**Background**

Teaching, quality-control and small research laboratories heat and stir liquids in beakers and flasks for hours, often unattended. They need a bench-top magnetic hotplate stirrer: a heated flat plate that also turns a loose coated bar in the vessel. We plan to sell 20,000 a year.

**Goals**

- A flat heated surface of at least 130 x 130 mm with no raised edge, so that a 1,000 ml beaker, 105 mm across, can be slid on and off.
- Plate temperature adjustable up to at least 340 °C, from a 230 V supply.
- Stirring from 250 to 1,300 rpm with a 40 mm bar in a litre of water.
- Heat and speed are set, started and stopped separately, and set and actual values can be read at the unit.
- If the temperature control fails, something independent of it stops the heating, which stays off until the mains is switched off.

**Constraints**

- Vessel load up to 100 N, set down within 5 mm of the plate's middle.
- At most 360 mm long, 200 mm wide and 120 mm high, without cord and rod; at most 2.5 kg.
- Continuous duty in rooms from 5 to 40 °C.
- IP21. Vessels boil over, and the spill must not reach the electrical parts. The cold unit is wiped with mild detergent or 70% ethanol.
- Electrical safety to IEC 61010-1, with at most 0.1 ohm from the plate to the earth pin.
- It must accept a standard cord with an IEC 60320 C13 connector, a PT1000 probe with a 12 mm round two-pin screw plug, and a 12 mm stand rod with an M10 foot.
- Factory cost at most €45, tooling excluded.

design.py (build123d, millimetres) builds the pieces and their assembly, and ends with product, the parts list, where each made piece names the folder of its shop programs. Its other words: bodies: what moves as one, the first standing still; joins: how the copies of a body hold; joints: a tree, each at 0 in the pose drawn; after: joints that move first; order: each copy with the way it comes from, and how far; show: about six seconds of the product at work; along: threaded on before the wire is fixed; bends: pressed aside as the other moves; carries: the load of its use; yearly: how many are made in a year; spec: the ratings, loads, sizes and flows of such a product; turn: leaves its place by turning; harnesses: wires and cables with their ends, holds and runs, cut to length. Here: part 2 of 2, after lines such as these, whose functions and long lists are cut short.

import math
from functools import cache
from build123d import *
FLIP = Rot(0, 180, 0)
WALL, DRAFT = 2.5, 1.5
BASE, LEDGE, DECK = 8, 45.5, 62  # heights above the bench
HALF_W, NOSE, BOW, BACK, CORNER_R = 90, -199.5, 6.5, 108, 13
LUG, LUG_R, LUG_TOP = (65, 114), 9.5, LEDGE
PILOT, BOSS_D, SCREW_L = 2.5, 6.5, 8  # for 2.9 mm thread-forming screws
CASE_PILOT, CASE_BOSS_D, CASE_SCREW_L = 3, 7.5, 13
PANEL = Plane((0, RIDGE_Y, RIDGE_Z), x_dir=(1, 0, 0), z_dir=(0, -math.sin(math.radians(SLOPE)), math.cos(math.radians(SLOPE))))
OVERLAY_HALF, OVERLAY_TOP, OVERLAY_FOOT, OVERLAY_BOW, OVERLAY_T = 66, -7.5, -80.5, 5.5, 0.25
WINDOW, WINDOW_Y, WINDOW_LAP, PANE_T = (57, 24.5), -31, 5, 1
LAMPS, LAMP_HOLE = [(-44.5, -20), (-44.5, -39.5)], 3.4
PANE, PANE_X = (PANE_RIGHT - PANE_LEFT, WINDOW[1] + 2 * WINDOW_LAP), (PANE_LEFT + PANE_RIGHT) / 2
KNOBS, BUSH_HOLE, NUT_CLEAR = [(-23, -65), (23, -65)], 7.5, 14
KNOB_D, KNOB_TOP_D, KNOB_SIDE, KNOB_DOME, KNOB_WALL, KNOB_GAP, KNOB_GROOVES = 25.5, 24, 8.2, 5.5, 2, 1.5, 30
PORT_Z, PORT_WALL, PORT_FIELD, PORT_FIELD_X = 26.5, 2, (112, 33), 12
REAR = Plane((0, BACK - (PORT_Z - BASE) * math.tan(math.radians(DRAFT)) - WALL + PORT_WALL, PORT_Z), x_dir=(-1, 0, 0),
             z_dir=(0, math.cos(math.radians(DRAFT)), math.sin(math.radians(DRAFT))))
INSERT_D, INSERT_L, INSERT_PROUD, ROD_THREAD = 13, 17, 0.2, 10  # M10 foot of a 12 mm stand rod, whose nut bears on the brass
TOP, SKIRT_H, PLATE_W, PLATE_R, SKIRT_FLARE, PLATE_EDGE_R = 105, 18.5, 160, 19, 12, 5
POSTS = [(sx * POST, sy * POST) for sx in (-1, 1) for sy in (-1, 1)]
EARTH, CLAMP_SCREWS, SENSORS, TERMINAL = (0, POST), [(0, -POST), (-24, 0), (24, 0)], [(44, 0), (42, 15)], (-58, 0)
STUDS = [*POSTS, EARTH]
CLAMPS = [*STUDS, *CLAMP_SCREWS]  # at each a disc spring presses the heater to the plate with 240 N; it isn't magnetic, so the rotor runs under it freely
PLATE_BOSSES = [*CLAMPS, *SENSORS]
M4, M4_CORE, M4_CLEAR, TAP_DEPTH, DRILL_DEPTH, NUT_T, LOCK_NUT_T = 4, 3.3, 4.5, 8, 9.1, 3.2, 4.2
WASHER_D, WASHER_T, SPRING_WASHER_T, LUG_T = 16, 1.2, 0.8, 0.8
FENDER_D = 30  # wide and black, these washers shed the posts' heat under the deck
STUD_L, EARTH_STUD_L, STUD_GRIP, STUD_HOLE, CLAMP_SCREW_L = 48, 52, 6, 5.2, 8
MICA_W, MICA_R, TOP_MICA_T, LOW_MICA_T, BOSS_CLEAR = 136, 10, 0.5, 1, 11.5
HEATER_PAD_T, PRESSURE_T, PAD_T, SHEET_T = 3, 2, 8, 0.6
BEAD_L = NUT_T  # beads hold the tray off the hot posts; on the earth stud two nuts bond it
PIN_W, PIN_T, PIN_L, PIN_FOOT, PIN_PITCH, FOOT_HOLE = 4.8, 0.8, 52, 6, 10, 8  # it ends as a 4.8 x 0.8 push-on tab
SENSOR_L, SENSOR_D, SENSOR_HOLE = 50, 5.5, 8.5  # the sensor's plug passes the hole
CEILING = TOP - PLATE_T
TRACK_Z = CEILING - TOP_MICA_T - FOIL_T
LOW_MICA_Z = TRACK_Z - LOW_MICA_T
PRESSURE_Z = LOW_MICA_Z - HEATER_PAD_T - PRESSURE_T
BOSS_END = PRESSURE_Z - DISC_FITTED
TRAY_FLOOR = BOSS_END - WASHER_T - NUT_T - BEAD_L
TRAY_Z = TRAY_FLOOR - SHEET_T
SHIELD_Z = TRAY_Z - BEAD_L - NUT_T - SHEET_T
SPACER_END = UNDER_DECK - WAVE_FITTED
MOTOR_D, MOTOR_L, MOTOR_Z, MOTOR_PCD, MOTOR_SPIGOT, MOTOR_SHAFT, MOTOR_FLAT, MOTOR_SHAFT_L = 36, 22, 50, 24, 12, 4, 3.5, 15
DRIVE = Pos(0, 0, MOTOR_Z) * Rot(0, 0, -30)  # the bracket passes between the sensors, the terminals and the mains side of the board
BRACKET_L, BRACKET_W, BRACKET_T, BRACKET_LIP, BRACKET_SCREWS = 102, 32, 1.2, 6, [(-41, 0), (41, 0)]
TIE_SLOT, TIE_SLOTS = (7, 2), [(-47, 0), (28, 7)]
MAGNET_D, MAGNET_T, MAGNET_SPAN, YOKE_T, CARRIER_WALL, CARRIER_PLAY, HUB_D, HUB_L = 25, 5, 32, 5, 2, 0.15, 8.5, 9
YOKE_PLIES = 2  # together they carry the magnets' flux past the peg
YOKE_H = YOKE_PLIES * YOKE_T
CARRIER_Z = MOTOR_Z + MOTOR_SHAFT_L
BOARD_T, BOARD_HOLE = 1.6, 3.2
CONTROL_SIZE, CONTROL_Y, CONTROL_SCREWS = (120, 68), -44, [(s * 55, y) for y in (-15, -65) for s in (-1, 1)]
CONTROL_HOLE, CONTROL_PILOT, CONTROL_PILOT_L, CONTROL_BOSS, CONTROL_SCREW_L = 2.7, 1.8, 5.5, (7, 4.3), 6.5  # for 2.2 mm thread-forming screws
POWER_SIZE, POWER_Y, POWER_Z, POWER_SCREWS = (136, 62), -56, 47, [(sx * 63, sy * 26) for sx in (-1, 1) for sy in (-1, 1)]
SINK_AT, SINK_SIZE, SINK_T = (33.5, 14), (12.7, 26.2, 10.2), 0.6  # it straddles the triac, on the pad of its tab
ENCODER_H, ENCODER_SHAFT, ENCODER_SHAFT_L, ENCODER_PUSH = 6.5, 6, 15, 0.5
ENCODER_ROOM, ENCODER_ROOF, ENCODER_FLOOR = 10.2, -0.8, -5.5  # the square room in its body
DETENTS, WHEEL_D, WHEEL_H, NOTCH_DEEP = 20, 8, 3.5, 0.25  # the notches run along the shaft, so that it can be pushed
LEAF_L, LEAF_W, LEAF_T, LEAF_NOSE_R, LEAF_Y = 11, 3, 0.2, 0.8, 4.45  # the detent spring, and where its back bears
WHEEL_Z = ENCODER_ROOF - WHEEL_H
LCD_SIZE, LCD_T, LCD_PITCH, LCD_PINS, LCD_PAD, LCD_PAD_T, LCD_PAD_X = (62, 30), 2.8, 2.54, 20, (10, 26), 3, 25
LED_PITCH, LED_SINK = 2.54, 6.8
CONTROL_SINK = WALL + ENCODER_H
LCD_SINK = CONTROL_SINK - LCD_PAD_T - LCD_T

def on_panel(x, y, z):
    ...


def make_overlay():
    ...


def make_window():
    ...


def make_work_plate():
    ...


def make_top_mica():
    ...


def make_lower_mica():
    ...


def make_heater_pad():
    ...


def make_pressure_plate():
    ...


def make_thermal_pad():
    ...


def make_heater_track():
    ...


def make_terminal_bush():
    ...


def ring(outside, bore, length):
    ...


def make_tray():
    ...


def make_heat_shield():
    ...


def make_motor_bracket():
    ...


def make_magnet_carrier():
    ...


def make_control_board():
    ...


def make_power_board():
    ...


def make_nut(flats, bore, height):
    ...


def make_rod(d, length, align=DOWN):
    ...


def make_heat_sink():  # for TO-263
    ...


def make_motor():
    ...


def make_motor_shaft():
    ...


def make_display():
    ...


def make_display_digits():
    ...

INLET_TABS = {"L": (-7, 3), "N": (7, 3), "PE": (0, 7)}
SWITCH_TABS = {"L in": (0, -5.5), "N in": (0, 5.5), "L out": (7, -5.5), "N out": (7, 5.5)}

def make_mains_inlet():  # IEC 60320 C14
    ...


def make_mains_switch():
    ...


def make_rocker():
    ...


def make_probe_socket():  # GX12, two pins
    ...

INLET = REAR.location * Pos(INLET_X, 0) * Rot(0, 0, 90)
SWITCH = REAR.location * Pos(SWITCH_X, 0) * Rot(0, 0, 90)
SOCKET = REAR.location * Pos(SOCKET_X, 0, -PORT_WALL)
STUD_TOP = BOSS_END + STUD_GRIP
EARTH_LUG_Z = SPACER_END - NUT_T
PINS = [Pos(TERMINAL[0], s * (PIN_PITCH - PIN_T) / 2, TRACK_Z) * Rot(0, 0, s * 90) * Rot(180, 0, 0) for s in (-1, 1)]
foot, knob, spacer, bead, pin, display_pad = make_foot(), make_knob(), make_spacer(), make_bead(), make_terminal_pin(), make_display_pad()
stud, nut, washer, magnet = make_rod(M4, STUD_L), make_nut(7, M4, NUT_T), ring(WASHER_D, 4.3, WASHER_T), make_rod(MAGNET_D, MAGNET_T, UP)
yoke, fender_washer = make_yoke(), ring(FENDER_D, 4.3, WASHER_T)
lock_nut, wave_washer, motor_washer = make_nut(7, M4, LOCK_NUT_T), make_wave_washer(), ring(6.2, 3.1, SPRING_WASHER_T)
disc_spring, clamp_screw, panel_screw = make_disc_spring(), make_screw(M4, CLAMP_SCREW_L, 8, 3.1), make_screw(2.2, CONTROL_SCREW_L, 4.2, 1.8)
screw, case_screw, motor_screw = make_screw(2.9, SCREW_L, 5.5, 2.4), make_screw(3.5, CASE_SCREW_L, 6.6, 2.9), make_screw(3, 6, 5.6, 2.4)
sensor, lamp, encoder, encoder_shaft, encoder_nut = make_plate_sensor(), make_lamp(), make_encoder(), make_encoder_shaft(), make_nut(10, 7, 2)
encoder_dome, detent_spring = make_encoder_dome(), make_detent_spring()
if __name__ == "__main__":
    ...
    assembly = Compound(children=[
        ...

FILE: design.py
        Pos(0, 0, TOP) * make_work_plate(),  # Work plate-1
        Pos(0, 0, CEILING - TOP_MICA_T) * make_top_mica(),  # Top mica-1
        Pos(0, 0, TRACK_Z) * make_heater_track(),  # Heater track-1
        Pos(0, 0, LOW_MICA_Z) * make_lower_mica(),  # Lower mica-1
        *[place * pin for place in PINS],  # Terminal pin
        Pos(*TERMINAL, TRAY_FLOOR) * make_terminal_bush(),  # Terminal bush-1
        Pos(0, 0, PRESSURE_Z + PRESSURE_T) * make_heater_pad(),  # Heater pad-1
        Pos(0, 0, PRESSURE_Z) * make_pressure_plate(),  # Pressure plate-1
        *[Pos(*p, PRESSURE_Z) * FLIP * disc_spring for p in CLAMPS],  # Disc spring
        *[Pos(*p, BOSS_END - WASHER_T) * washer for p in CLAMPS],  # Washer
        *[Pos(*p, BOSS_END - WASHER_T) * FLIP * clamp_screw for p in CLAMP_SCREWS],  # Clamp screw
        Pos(0, 0, TRAY_FLOOR) * make_thermal_pad(),  # Thermal pad-1
        Pos(0, 0, TRAY_Z) * make_tray(),  # Tray-1
        Pos(0, 0, SHIELD_Z) * make_heat_shield(),  # Heat shield-1
        *[Pos(*p, STUD_TOP) * stud for p in POSTS],  # Stud
        Pos(*EARTH, STUD_TOP) * make_rod(M4, EARTH_STUD_L),  # Earth stud-1
        *[Pos(*p, STUD_TOP) * sensor for p in SENSORS],  # Plate sensor
        *[Pos(*p, z) * bead for z in (TRAY_FLOOR, TRAY_Z - BEAD_L) for p in POSTS],  # Bead
        *[Pos(*p, SPACER_END) * spacer for p in STUDS],  # Spacer
        *[Pos(*p, z) * nut for z in (TRAY_FLOOR + BEAD_L, SHIELD_Z + SHEET_T) for p in STUDS],  # Nut
        *[Pos(*EARTH, z) * nut for z in (TRAY_FLOOR, TRAY_Z - NUT_T, EARTH_LUG_Z, EARTH_LUG_Z - LUG_T - SPRING_WASHER_T - NUT_T)],  # Nut
        *[Pos(*p, SPACER_END) * wave_washer for p in POSTS],  # Wave washer
        *[Pos(*p, SPACER_END - WASHER_T) * fender_washer for p in POSTS],  # Fender washer
        *[Pos(*p, SPACER_END - WASHER_T - LOCK_NUT_T) * lock_nut for p in POSTS],  # Lock nut
        Pos(*EARTH, EARTH_LUG_Z - LUG_T - SPRING_WASHER_T) * ring(7.6, 4.1, SPRING_WASHER_T),  # Lock washer-1
        DRIVE * make_motor_bracket(),  # Motor bracket-1
        DRIVE * make_motor(),  # Motor-1
        Pos(0, 0, MOTOR_Z) * make_motor_shaft(),  # Motor shaft-1
        *[DRIVE * Pos(s * MOTOR_PCD / 2, 0, BRACKET_T) * motor_washer for s in (-1, 1)],  # Motor washer
        *[DRIVE * Pos(s * MOTOR_PCD / 2, 0, BRACKET_T + SPRING_WASHER_T) * motor_screw for s in (-1, 1)],  # Motor screw
        Pos(0, 0, CARRIER_Z) * make_magnet_carrier(),  # Magnet carrier-1
        *[Pos(0, 0, CARRIER_Z + CARRIER_WALL + i * YOKE_T) * yoke for i in range(YOKE_PLIES)],  # Yoke
        *[Pos(s * MAGNET_SPAN / 2, 0, CARRIER_Z + CARRIER_WALL + YOKE_H) * magnet for s in (-1, 1)],  # Magnet
        on_panel(0, 0, -CONTROL_SINK - BOARD_T) * make_control_board(),  # Control board-1
        Pos(0, POWER_Y, POWER_Z) * FLIP * make_power_board(),  # Power board-1
        Pos(0, POWER_Y, POWER_Z) * FLIP * Pos(*SINK_AT, BOARD_T) * make_heat_sink(),  # Heat sink-1
        *[Pos(x, y + POWER_Y, POWER_Z - BOARD_T) * FLIP * screw for x, y in POWER_SCREWS],  # Screw
        *[DRIVE * Pos(p) * FLIP * screw for p in BRACKET_SCREWS],  # Screw
        *[on_panel(*p, -CONTROL_SINK - BOARD_T) * FLIP * panel_screw for p in CONTROL_SCREWS],  # Panel screw
        *[on_panel(*p, -WALL) * encoder for p in KNOBS],  # Encoder
        *[on_panel(*p, -WALL) * encoder_shaft for p in KNOBS],  # Encoder shaft
        *[on_panel(*p, ENCODER_FLOOR - WALL) * encoder_dome for p in KNOBS],  # Encoder dome
        *[on_panel(x, y + LEAF_Y, WHEEL_Z - WALL) * detent_spring for x, y in KNOBS],  # Detent spring
        *[on_panel(*p, -OVERLAY_T) * encoder_nut for p in KNOBS],  # Encoder nut
        *[on_panel(*p, KNOB_GAP) * knob for p in KNOBS],  # Knob
        *[on_panel(s * LCD_PAD_X, WINDOW_Y, -CONTROL_SINK) * display_pad for s in (-1, 1)],  # Display pad
        on_panel(0, WINDOW_Y, -LCD_SINK) * make_display(),  # Display-1
        on_panel(0, WINDOW_Y, -LCD_SINK) * make_display_digits(),  # Display digits-1
        *[on_panel(*p, -LED_SINK) * lamp for p in LAMPS],  # Lamp
        on_panel(0, 0, -OVERLAY_T) * make_overlay(),  # Overlay-1
        on_panel(PANE_X, WINDOW_Y, -OVERLAY_T - PANE_T) * make_window(),  # Window-1
        INLET * make_mains_inlet(),  # Mains inlet-1
        SWITCH * make_mains_switch(),  # Mains switch-1
        SWITCH * Pos(0, 0, 1) * Rot(0, -10, 0) * make_rocker(),  # Rocker-1
        SOCKET * make_probe_socket(),  # Probe socket-1
        SOCKET * Pos(0, 0, PORT_WALL) * make_nut(14, 12, 2),  # Socket nut-1
    ])


def made(name, material, finish, **more):
    return {name: {"folder": name.lower().replace(" ", "_"), "material": material, "finish": finish, **more}}


def bought(name, what, material, finish, grams, **more):
    return {name: {"bought": what, "material": material, "finish": finish, "grams": grams, **more}}


def thread(male, d, pitch, x, y, start, end):
    return {"male": male, "d": d, "pitch": pitch, "from": [x, y, start], "to": [x, y, end]}


def copies(name, first, last):
    return [f"{name}-{i}" for i in range(first, last + 1)]


def point(place, x=0, y=0, z=0):
    return [round(v, 2) for v in (place * Pos(x, y, z)).position]


BLUE = "#434c78 plastic"
PUSH_FORCE, DETENT_TORQUE = 5, 10  # the encoder's ratings, in N and N mm
ENCODER = f"rotary encoder 11 mm, {DETENTS} detents of {DETENT_TORQUE} N mm, 20 pulses, knurled shaft 6 x 15, push switch {PUSH_FORCE} N"
MOTOR = "brushless DC motor 36 x 22, 12 V 2.4 W, 1500 rpm, built-in driver with speed input and tachometer"
DISPLAY = "segment LCD glass 8 digits, 20 pins at 2.54, 62 x 30"
ROCKER = "snap-in mains rocker switch, two poles, 250 V 6 A, 3 N, 4.8 mm tabs"
GX12 = "round panel socket GX12 with two flats, 2 pins, with nut"
VOLTS, HEATER_WATTS, AMPS, CLICK = 230, 500, 2.2, 360 / DETENTS
MOTOR_LEADS = {"+12V": "red", "GND": "black", "SPEED": "blue", "TACHO": "yellow"}
LINK = {"+5V": "red", "GND": "black", "HEAT": "orange", "ARM": "brown", "SPEED": "blue", "TACHO": "yellow", "SDA": "white", "SCL": "grey", "BRIDGE": "violet"}
OUT, IN = list(PANEL.z_dir), list(-PANEL.z_dir)
BEHIND, FORWARD = list(REAR.z_dir), list(-REAR.z_dir)


def step(*put, way=(0, 0, -1), travel=70):
    return {"put": list(put), "from": list(way), "travel": travel}


def tabs(copy, place, width, z, **pins):
    middle = [sum(v) / len(pins) for v in zip(*pins.values())]
    return {"on": copy, "by": f"spade {width}", "at": point(place, *middle, z), "out": FORWARD, "row": [1, 0, 0],
            "pins": {pin: point(place, *p, z) for pin, p in pins.items()}}


def plug(ref):
    return {"board": "Power board-1", "ref": ref}


def tie(x, y, along):
    return {"tie": "Motor bracket-1", "at": point(DRIVE, x, y, -2), "along": [round(v, 2) for v in Plane(DRIVE).from_local_coords(along) - DRIVE.position]}


def act(name, grip, at, to, by, curve, **moves):
    return {"act": name, **moves, "from": 0, "to": to, "grip": grip, "at": at, "hold": "Housing-1", "by": by, "curve": curve, "source": "worked"}


product = {
    "name": "Digital magnetic hotplate stirrer",
    "yearly": 20000,
    "pieces": {
        **made("Housing", "PBT-GF30 V0", BLUE),
        **made("Bottom cover", "PBT-GF30 V0", BLUE),
        **made("Foot", "rubber NBR", "black rubber"),
        **made("Rod insert", "brass C360", "brass"),
        **made("Work plate", "aluminium A380", "#e6e6e8 paint", threads=[thread(False, M4, 0.7, *p, BOSS_END - TOP, BOSS_END - TOP + TAP_DEPTH) for p in PLATE_BOSSES]),
        **made("Top mica", "mica sheet", "#b8ad94 plastic"),
        **made("Heater track", "kanthal FeCrAl", "stainless steel"),
        **made("Lower mica", "mica sheet", "#b8ad94 plastic"),
        **made("Terminal pin", "stainless steel 304", "stainless steel"),
        **made("Terminal bush", "ceramic steatite", "#2b2927 plastic"),
        **made("Heater pad", "ceramic fibre board", "white felt"),
        **made("Pressure plate", "stainless steel 304", "stainless steel"),
        **made("Thermal pad", "ceramic fibre board", "white felt"),
        **made("Tray", "stainless steel 304", "stainless steel"),
        **made("Heat shield", "stainless steel 304", "stainless steel"),
        **made("Spacer", "ceramic steatite", "#2b2927 plastic"),
        **made("Bead", "ceramic steatite", "#2b2927 plastic"),
        **made("Motor bracket", "galvanised steel DX51D", "zinc steel"),
        **made("Magnet carrier", "PPS-GF40", "black plastic"),
        **made("Yoke", "mild steel S235", "zinc steel"),
        **made("Control board", "FR4", "green plastic"),
        **made("Power board", "FR4", "green plastic"),
        **made("Knob", "ABS", "#46567f plastic"),
        **made("Overlay", "polyester film", "#3f4c7c plastic"),
        **made("Window", "PC", "clear"),
        **made("Display pad", "rubber EPDM", "black rubber"),
        "Case screw": {"bought": f"TAPPING 3.5x{CASE_SCREW_L}"},
        "Screw": {"bought": f"TAPPING 2.9x{SCREW_L}"},
        "Panel screw": {"bought": f"TAPPING 2.2x{CONTROL_SCREW_L}"},
        "Motor screw": {"bought": "ISO7045 M3x6"},
        "Stud": {"bought": f"ROD M4x{STUD_L}", "material": "stainless steel 304", "finish": "stainless steel"},
        "Earth stud": {"bought": f"ROD M4x{EARTH_STUD_L}", "material": "stainless steel 304", "finish": "stainless steel"},
        "Nut": {"bought": "ISO4032 M4", "material": "stainless steel 304", "finish": "stainless steel"},
        "Clamp screw": {"bought": f"ISO7045 M4x{CLAMP_SCREW_L}", "material": "stainless steel 304", "finish": "stainless steel"},
        **bought("Washer", "large washer M4, 16 x 1.2, stainless", "stainless steel 304", "stainless steel", 1.8),
        **bought("Fender washer", f"fender washer M4, {FENDER_D} x 1.2, black zinc plated", "mild steel S235", "blackened steel", 6.5),
        **bought("Disc spring", "disc spring DIN 2093 C, 20 x 10.2 x 0.5, 247 N, non-magnetic, for 600 C", "nickel alloy 718", "stainless steel", 0.95, flexible=True),
        **bought("Wave washer", "wave spring washer 15 x 22 x 0.25, for 15 mm shaft, 35 N", "spring steel", "bright steel", 0.39, flexible=True),
        **bought("Lock nut", "all-metal lock nut M4, DIN 980 V", "stainless steel 304", "stainless steel", 1, threads=[thread(False, M4, 0.7, 0, 0, 0, LOCK_NUT_T)]),
        **bought("Motor washer", "spring lock washer M3, DIN 127 B", "spring steel", "zinc steel", 0.1),
        **bought("Lock washer", "spring lock washer M4, DIN 127 B", "spring steel", "zinc steel", 0.2),
        **bought("Plate sensor", "PT1000 screw-in temperature sensor M4 x 6, 50 long, 500 C, with leads and plug", "stainless steel 304", "stainless steel", 4,
                 threads=[thread(True, M4, 0.7, 0, 0, 0, -STUD_GRIP)]),
        **bought("Motor", MOTOR, "zinc steel", "zinc steel", 85, threads=[thread(False, 3, 0.5, s * MOTOR_PCD / 2, 0, 0, -6) for s in (-1, 1)]),
        **bought("Motor shaft", MOTOR, "stainless steel 420", "stainless steel", 3),
        **bought("Magnet", f"SmCo disc magnet {MAGNET_D} x {MAGNET_T}, 300 C", "magnet SmCo", "nickel", 20.5),
        **bought("Heat sink", "surface-mount heat sink for TO-263, 12.7 x 26.2 x 10.2, 18 K/W", "copper", "tin", 2.9),
        **bought("Encoder", ENCODER, "zinc steel", "zinc steel", 4, threads=[thread(True, 7, 0.75, 0, 0, 0.5, 5)]),
        **bought("Encoder nut", "thin nut M7 x 0.75, 10 across flats", "zinc steel", "zinc steel", 0.7, threads=[thread(False, 7, 0.75, 0, 0, 0, 2)]),
        **bought("Encoder shaft", ENCODER, "aluminium", "aluminium", 1.5),
        **bought("Encoder dome", ENCODER, "stainless spring steel 301", "stainless steel", 0.03, flexible=True),
        **bought("Detent spring", ENCODER, "stainless spring steel 301", "stainless steel", 0.06, flexible=True),
        **bought("Display", DISPLAY, "glass", "#8c8b85 plastic", 12),
        **bought("Display digits", DISPLAY, "polariser film", "black plastic", 0.01),  # the segments that the glass shows, no piece of their own
        **bought("Lamp", "LED 3 mm, white, diffused, 20 mA", "epoxy", "white plastic", 0.15),
        **bought("Mains inlet", "IEC appliance inlet C14, 10 A, with fuse 5 x 20 T3.15A, snap-in, 2 mm panel", "pa6", "black plastic", 17),
        **bought("Mains switch", ROCKER, "pa66", "black plastic", 4.9),
        **bought("Rocker", ROCKER, "pa66", "black plastic", 1.6),
        **bought("Probe socket", GX12, "zinc alloy, nickel plated", "nickel", 6, threads=[thread(True, 12, 1, 0, 0, 0, 9.5)]),
        **bought("Socket nut", GX12, "brass, nickel plated", "nickel", 1, threads=[thread(False, 12, 1, 0, 0, 0, 2)]),
    },
    "bodies": {
        "frame": ["Housing-1"],
        "rotor": ["Motor shaft-1", "Magnet carrier-1", "Yoke-1", "Yoke-2", "Magnet-1", "Magnet-2"],
        "heat knob": ["Encoder shaft-1", "Knob-1"],
        "stir knob": ["Encoder shaft-2", "Knob-2"],
        "rocker": ["Rocker-1"],
    },
    "joins": [
        ["Rod insert-1", "Housing-1", "press"],  # pressed in hot, so that the plastic flows into its knurl
        ["Mains inlet-1", "Housing-1", "snap"],
        ["Mains switch-1", "Housing-1", "snap"],
        ["Overlay-1", "Housing-1", "glue"],
        *[["Window-1", c, "glue"] for c in ("Housing-1", "Overlay-1")],
        *[[pad, c, "glue"] for pad in copies("Display pad", 1, 2) for c in ("Control board-1", "Display-1")],
        *[["Heater track-1", c, "glue"] for c in ("Top mica-1", "Lower mica-1")],  # hot-pressed into one leaf with the micas' own fireproof binder
        ["Display digits-1", "Display-1", "glue"],  # they are one unit
        ["Magnet carrier-1", "Motor shaft-1", "glue"],
        ["Yoke-1", "Magnet carrier-1", "glue"],
        ["Yoke-2", "Yoke-1", "glue"],
        *[[c, "Yoke-2", "glue"] for c in copies("Magnet", 1, 2)],
        *[[c, "Bottom cover-1", "snap"] for c in copies("Foot", 1, 4)],
        *[[c, "Heater track-1", "weld"] for c in copies("Terminal pin", 1, 2)],
        *[[f"Knob-{i}", f"Encoder shaft-{i}", "press"] for i in (1, 2)],
        *[[c, "Control board-1", "solder"] for c in ("Display-1", "Encoder-1", "Encoder-2", "Lamp-1", "Lamp-2")],
        ["Heat sink-1", "Power board-1", "solder"],
    ],
    "joints": [
        {"name": "stir", "type": "hinge", "on": "frame", "moves": "rotor", "at": [0, 0, MOTOR_Z], "axis": [0, 0, 1]},
        # the knobs turn without end, and the range gives one turn each way
        *[{"name": name, "type": "turn-slide", "on": "frame", "moves": body, "at": point(PANEL.location, *p), "axis": IN,
           "range": {"slide": [0, ENCODER_PUSH], "turn": [-360, 360]}} for name, body, p in zip(("heat", "speed"), ("heat knob", "stir knob"), KNOBS)],
        {"name": "power", "type": "hinge", "on": "frame", "moves": "rocker", "at": point(SWITCH, z=1), "axis": [1, 0, 0], "range": [0, 20]},
    ],
    "bends": [[f"{spring}-{i}", f"Encoder shaft-{i}"] for spring in ("Encoder dome", "Detent spring") for i in (1, 2)],
    "order": [
        step("Housing-1"),
        step("Rod insert-1", way=(0, 0, 1), travel=20),
        step("Mains inlet-1", way=BEHIND, travel=40),
        step("Mains switch-1", "Rocker-1", way=BEHIND, travel=30),
        step("Probe socket-1", way=FORWARD, travel=15),
        step("Socket nut-1", way=BEHIND, travel=15),
        {"group": "display", "steps": [
            step("Control board-1"), step(*copies("Display pad", 1, 2), way=OUT), step("Display-1", "Display digits-1", way=OUT),
            step(*copies("Lamp", 1, 2), way=OUT),
            *[step(f"Encoder-{i}", f"Encoder shaft-{i}", f"Encoder dome-{i}", f"Detent spring-{i}", way=OUT) for i in (1, 2)]]},
        step("@display", way=IN, travel=90),
        step(*copies("Panel screw", 1, 4), way=IN),
        step(*copies("Encoder nut", 1, 2), way=OUT, travel=20),
        {"group": "heater", "steps": [step("Top mica-1"), step("Heater track-1"), step("Lower mica-1"), step(*copies("Terminal pin", 1, 2))]},
        {"group": "hotplate", "steps": [
            step("Work plate-1"), step(*copies("Stud", 1, 4), "Earth stud-1"), step("@heater"), step("Heater pad-1"), step("Pressure plate-1"),
            step(*copies("Disc spring", 1, 8)), step(*copies("Washer", 1, 8)), step(*copies("Nut", 1, 5), *copies("Clamp screw", 1, 3)),
            step(*copies("Bead", 1, 4), "Nut-11", "Terminal bush-1"), step("Thermal pad-1"), step("Tray-1"), step(*copies("Bead", 5, 8), "Nut-12"),
            step(*copies("Nut", 6, 10)), step(*copies("Plate sensor", 1, 2)), step("Heat shield-1"), step(*copies("Spacer", 1, 5)), step("Nut-13")]},
        step("@hotplate", way=(0, 0, 1)),
        step(*copies("Wave washer", 1, 4)),
        step(*copies("Fender washer", 1, 4)),
        step(*copies("Lock nut", 1, 4)),
        step("Lock washer-1"),
        step("Nut-14"),
        {"group": "drive", "steps": [
            step("Motor-1", "Motor shaft-1"), step("Motor bracket-1", way=(0, 0, 1)),
            step(*copies("Motor washer", 1, 2), way=(0, 0, 1)), step(*copies("Motor screw", 1, 2), way=(0, 0, 1)),
            step("Magnet carrier-1", way=(0, 0, 1)), step("Yoke-1", way=(0, 0, 1)), step("Yoke-2", way=(0, 0, 1)),
            step(*copies("Magnet", 1, 2), way=(0, 0, 1))]},
        step("@drive", travel=80),
        step(*copies("Screw", 5, 6)),
        {"group": "power", "steps": [step("Power board-1"), step("Heat sink-1")]},
        step("@power"),
        step(*copies("Screw", 1, 4)),
        {"group": "bottom", "steps": [step("Bottom cover-1"), step(*copies("Foot", 1, 4), travel=10)]},
        step("@bottom"),
        step(*copies("Case screw", 1, 4)),
        step("Window-1", way=OUT, travel=20),
        step("Overlay-1", way=OUT, travel=20),
        step(*copies("Knob", 1, 2), way=OUT, travel=20),
    ],
    "harnesses": [
        {"name": "Earth", "after": "Lock nut-4",
         "ends": {"inlet": tabs("Mains inlet-1", INLET, 6.3, -31, PE=INLET_TABS["PE"]),
                  "stud": {"on": "Nut-13", "by": "ring M4", "at": [*EARTH, EARTH_LUG_Z], "out": [-1, 0, 0], "row": [0, 0, -1]}},
         "runs": [["inlet", 65, "stud"]],
         "wires": [["PE", "inlet.PE", "stud.1", "0.75 mm2 PTFE green-yellow"]]},
        {"name": "Inlet", "after": "Screw-4",
         "ends": {"inlet": tabs("Mains inlet-1", INLET, 6.3, -31, L=INLET_TABS["L"], N=INLET_TABS["N"]),
                  "switch": tabs("Mains switch-1", SWITCH, 4.8, -19, L=SWITCH_TABS["L in"], N=SWITCH_TABS["N in"])},
         "runs": [["inlet", 70, [-24, 50, 22], "switch"]],
         "wires": [["L_IN", "inlet.L", "switch.L", "AWG20 brown", AMPS], ["N_IN", "inlet.N", "switch.N", "AWG20 blue", AMPS]]},
        {"name": "Mains", "after": "Screw-4",
         "ends": {"switch": tabs("Mains switch-1", SWITCH, 4.8, -19, L=SWITCH_TABS["L out"], N=SWITCH_TABS["N out"]),
                  "board": {**plug("J1"), "keyed": "white housing"}},
         "holds": {"tie": tie(1.5 - BRACKET_L / 2, 0, (0, -1, 0)), "sleeve end": {"at": [-40, -18, 32], "along": [0.1, -0.7, -0.7]}},
         "runs": [{"via": ["switch", 75, "tie", 50, "sleeve end"], "cover": "sleeve"}, ["sleeve end", 65, [-40, -44, 15], "board"]],
         "wires": [["L", "switch.L", "board.1", "AWG20 brown", AMPS], ["N", "switch.N", "board.2", "AWG20 blue", AMPS]]},
        {"name": "Heater", "after": "Screw-4",
         "ends": {"board": {**plug("J2"), "keyed": "red housing"},
                  **{f"pin{i}": {"on": f"Terminal pin-{i}", "by": f"spade {PIN_W}", "at": point(place, PIN_T / 2, 0, PIN_L), "out": [0, 0, -1], "row": [1, 0, 0]}
                     for i, place in enumerate(PINS, 1)}},
         "runs": [["board", 50, "pin1"], ["board", 60, "pin2"]],
         "wires": [["HEATER", "board.1", "pin1.1", "AWG20 PTFE brown", AMPS], ["N", "board.2", "pin2.1", "AWG20 PTFE blue", AMPS]]},
        *[{"name": f"Sensor {i}", "after": "Screw-4",
           "ends": {"board": {**plug(ref), "keyed": f"{colour} housing"},
                    "sensor": {"on": f"Plate sensor-{i}", "by": "lead", "at": [*SENSORS[i - 1], STUD_TOP - SENSOR_L], "out": [0, 0, -1]}},
           "runs": [["board", length, "sensor"]],
           "wires": [[net, "board.1", "sensor.1", "AWG26 PTFE red"], ["GND", "board.2", "sensor.2", "AWG26 PTFE white"]]}
          for i, net, ref, colour, length in ((1, "T_PLATE", "J5", "white", 60), (2, "T_SAFE", "J7", "red", 75))],
        {"name": "Probe", "after": "Screw-4",
         "ends": {"board": plug("J6"), "socket": {"on": "Probe socket-1", "by": "solder", "at": point(SOCKET, z=-10), "out": FORWARD, "row": [1, 0, 0], "pitch": 5.4}},
         "holds": {"tie": tie(*TIE_SLOTS[1], (0, -1, 0))},
         "runs": [{"via": ["socket", 120, "tie", 40, "board"], "cover": "twisted"}],
         "wires": [["T_PROBE", "board.1", "socket.1", "AWG26 red"], ["GND", "board.2", "socket.2", "AWG26 white"]]},
        {"name": "Motor", "after": "Screw-4",
         "ends": {"board": plug("J4"), "motor": {"on": "Motor-1", "by": "lead", "at": [MOTOR_D / 2, 0, MOTOR_Z - MOTOR_L + 4], "out": [1, 0, 0], "row": [0, 1, 0]}},
         "runs": [["motor", 38, "board"]],
         "wires": [[net, f"board.{i}", f"motor.{i}", f"AWG26 {colour}", 0.2] for i, (net, colour) in enumerate(MOTOR_LEADS.items(), 1)]},
        {"name": "Link", "after": "Screw-4",
         "ends": {"power": plug("J3"), "control": {"board": "Control board-1", "ref": "J1"}},
         "runs": [{"via": ["power", 115, [38, -96, 21], [8, -145, 20], "control"], "cover": "ties"}],
         "wires": [[net, f"power.{i}", f"control.{i}", f"AWG26 {colour}", 0.05] for i, (net, colour) in enumerate(LINK.items(), 1)]},
    ],
    "show": [
        {"move": {"power": 20}, "seconds": 0.4},
        {"move": {"heat.turn": 200}, "seconds": 1},
        {"move": {"heat.slide": ENCODER_PUSH}, "seconds": 0.2},
        {"move": {"heat.slide": 0}, "light": True, "seconds": 0.2},
        {"move": {"speed.turn": 200}, "seconds": 1},
        {"move": {"speed.slide": ENCODER_PUSH}, "seconds": 0.2},
        {"move": {"speed.slide": 0}, "seconds": 0.2},
        {"move": {"stir": 3600}, "seconds": 3, "steady": True},
    ],
    "carries": [{"on": ["Work plate-1"], "newtons": 100}],
    "spec": {
        "size": [round(LUG[1] + LUG_R - NOSE), 2 * HALF_W, TOP], "grams": 2000, "volts": VOLTS, "watts": HEATER_WATTS + 10, "ip": 21,
        "hot": {"Work plate-1": 380, "Heater track-1": 550}, "rpm": 1500, "wetted": [], "meets": ["water", "ethanol"],  # the parts are sized for 380 C, and the control is capped at 340
        "mates": [["Rod insert-1", f"M{ROD_THREAD}"]],
        "acts": [
            act("lift", "Housing-1", [HALF_W - 1, -40, BASE], 50, ["its weight"], [[0, 0], [1, 20], [50, 20]], mate="bench"),
            act("screw in the stand rod", "Rod insert-1", [*LUG, LUG_TOP + INSERT_PROUD], 2880, ["thread friction", "the rod's shoulder on the insert"],
                [[0, 10], [2850, 30], [2880, 2000]], mate="stand rod M10"),
            act("plug in the probe", "Probe socket-1", point(SOCKET, z=9.5), 8, ["the plug's sprung contacts"], [[0, 0], [2, 10], [7.5, 7], [8, 20]], mate="GX12 plug"),
            act("plug in the cord", "Mains inlet-1", point(INLET, z=3), 16, ["the plug's sprung contacts"], [[0, 0], [3, 12], [7, 35], [15.5, 28], [16, 50]], mate="C13 plug"),
            act("switch on", "Rocker-1", point(SWITCH, 5.5, 0, 4.4), 20, ["bought switch's over-centre spring"], [[0, 0], [4, 3], [10, 0], [15, -1.5], [20, 3]], joint="power"),
            act("centre a full beaker on the plate", "Work plate-1", [0, 0, TOP], 30, ["its weight"], [[0, -13], [29.5, -13], [30, 0]], mate="beaker 1000 ml"),
            *[a for i, (name, p) in enumerate(zip(("heat", "speed"), KNOBS), 1) for a in (
                act("knob detent", f"Knob-{i}", point(on_panel(*p, KNOB_GAP), KNOB_D / 2, 0, 4), 5 * CLICK,
                    [[f"Detent spring-{i}", f"Encoder shaft-{i}"], [f"Encoder shaft-{i}", f"Encoder-{i}"], "grease"],
                    [[n * CLICK / 4, torque] for n, torque in enumerate([3, DETENT_TORQUE, 3, -4] * 5 + [3])], joint=f"{name}.turn"),
                act("key press", f"Knob-{i}", point(on_panel(*p, KNOB_GAP), z=KNOB_SIDE + KNOB_DOME), ENCODER_PUSH,
                    [f"Encoder dome-{i}", "bought encoder's push switch"], [[0, 2], [0.12, PUSH_FORCE], [0.4, 2.5], [ENCODER_PUSH, 5.5]], joint=f"{name}.slide"))],
        ],
    },
}
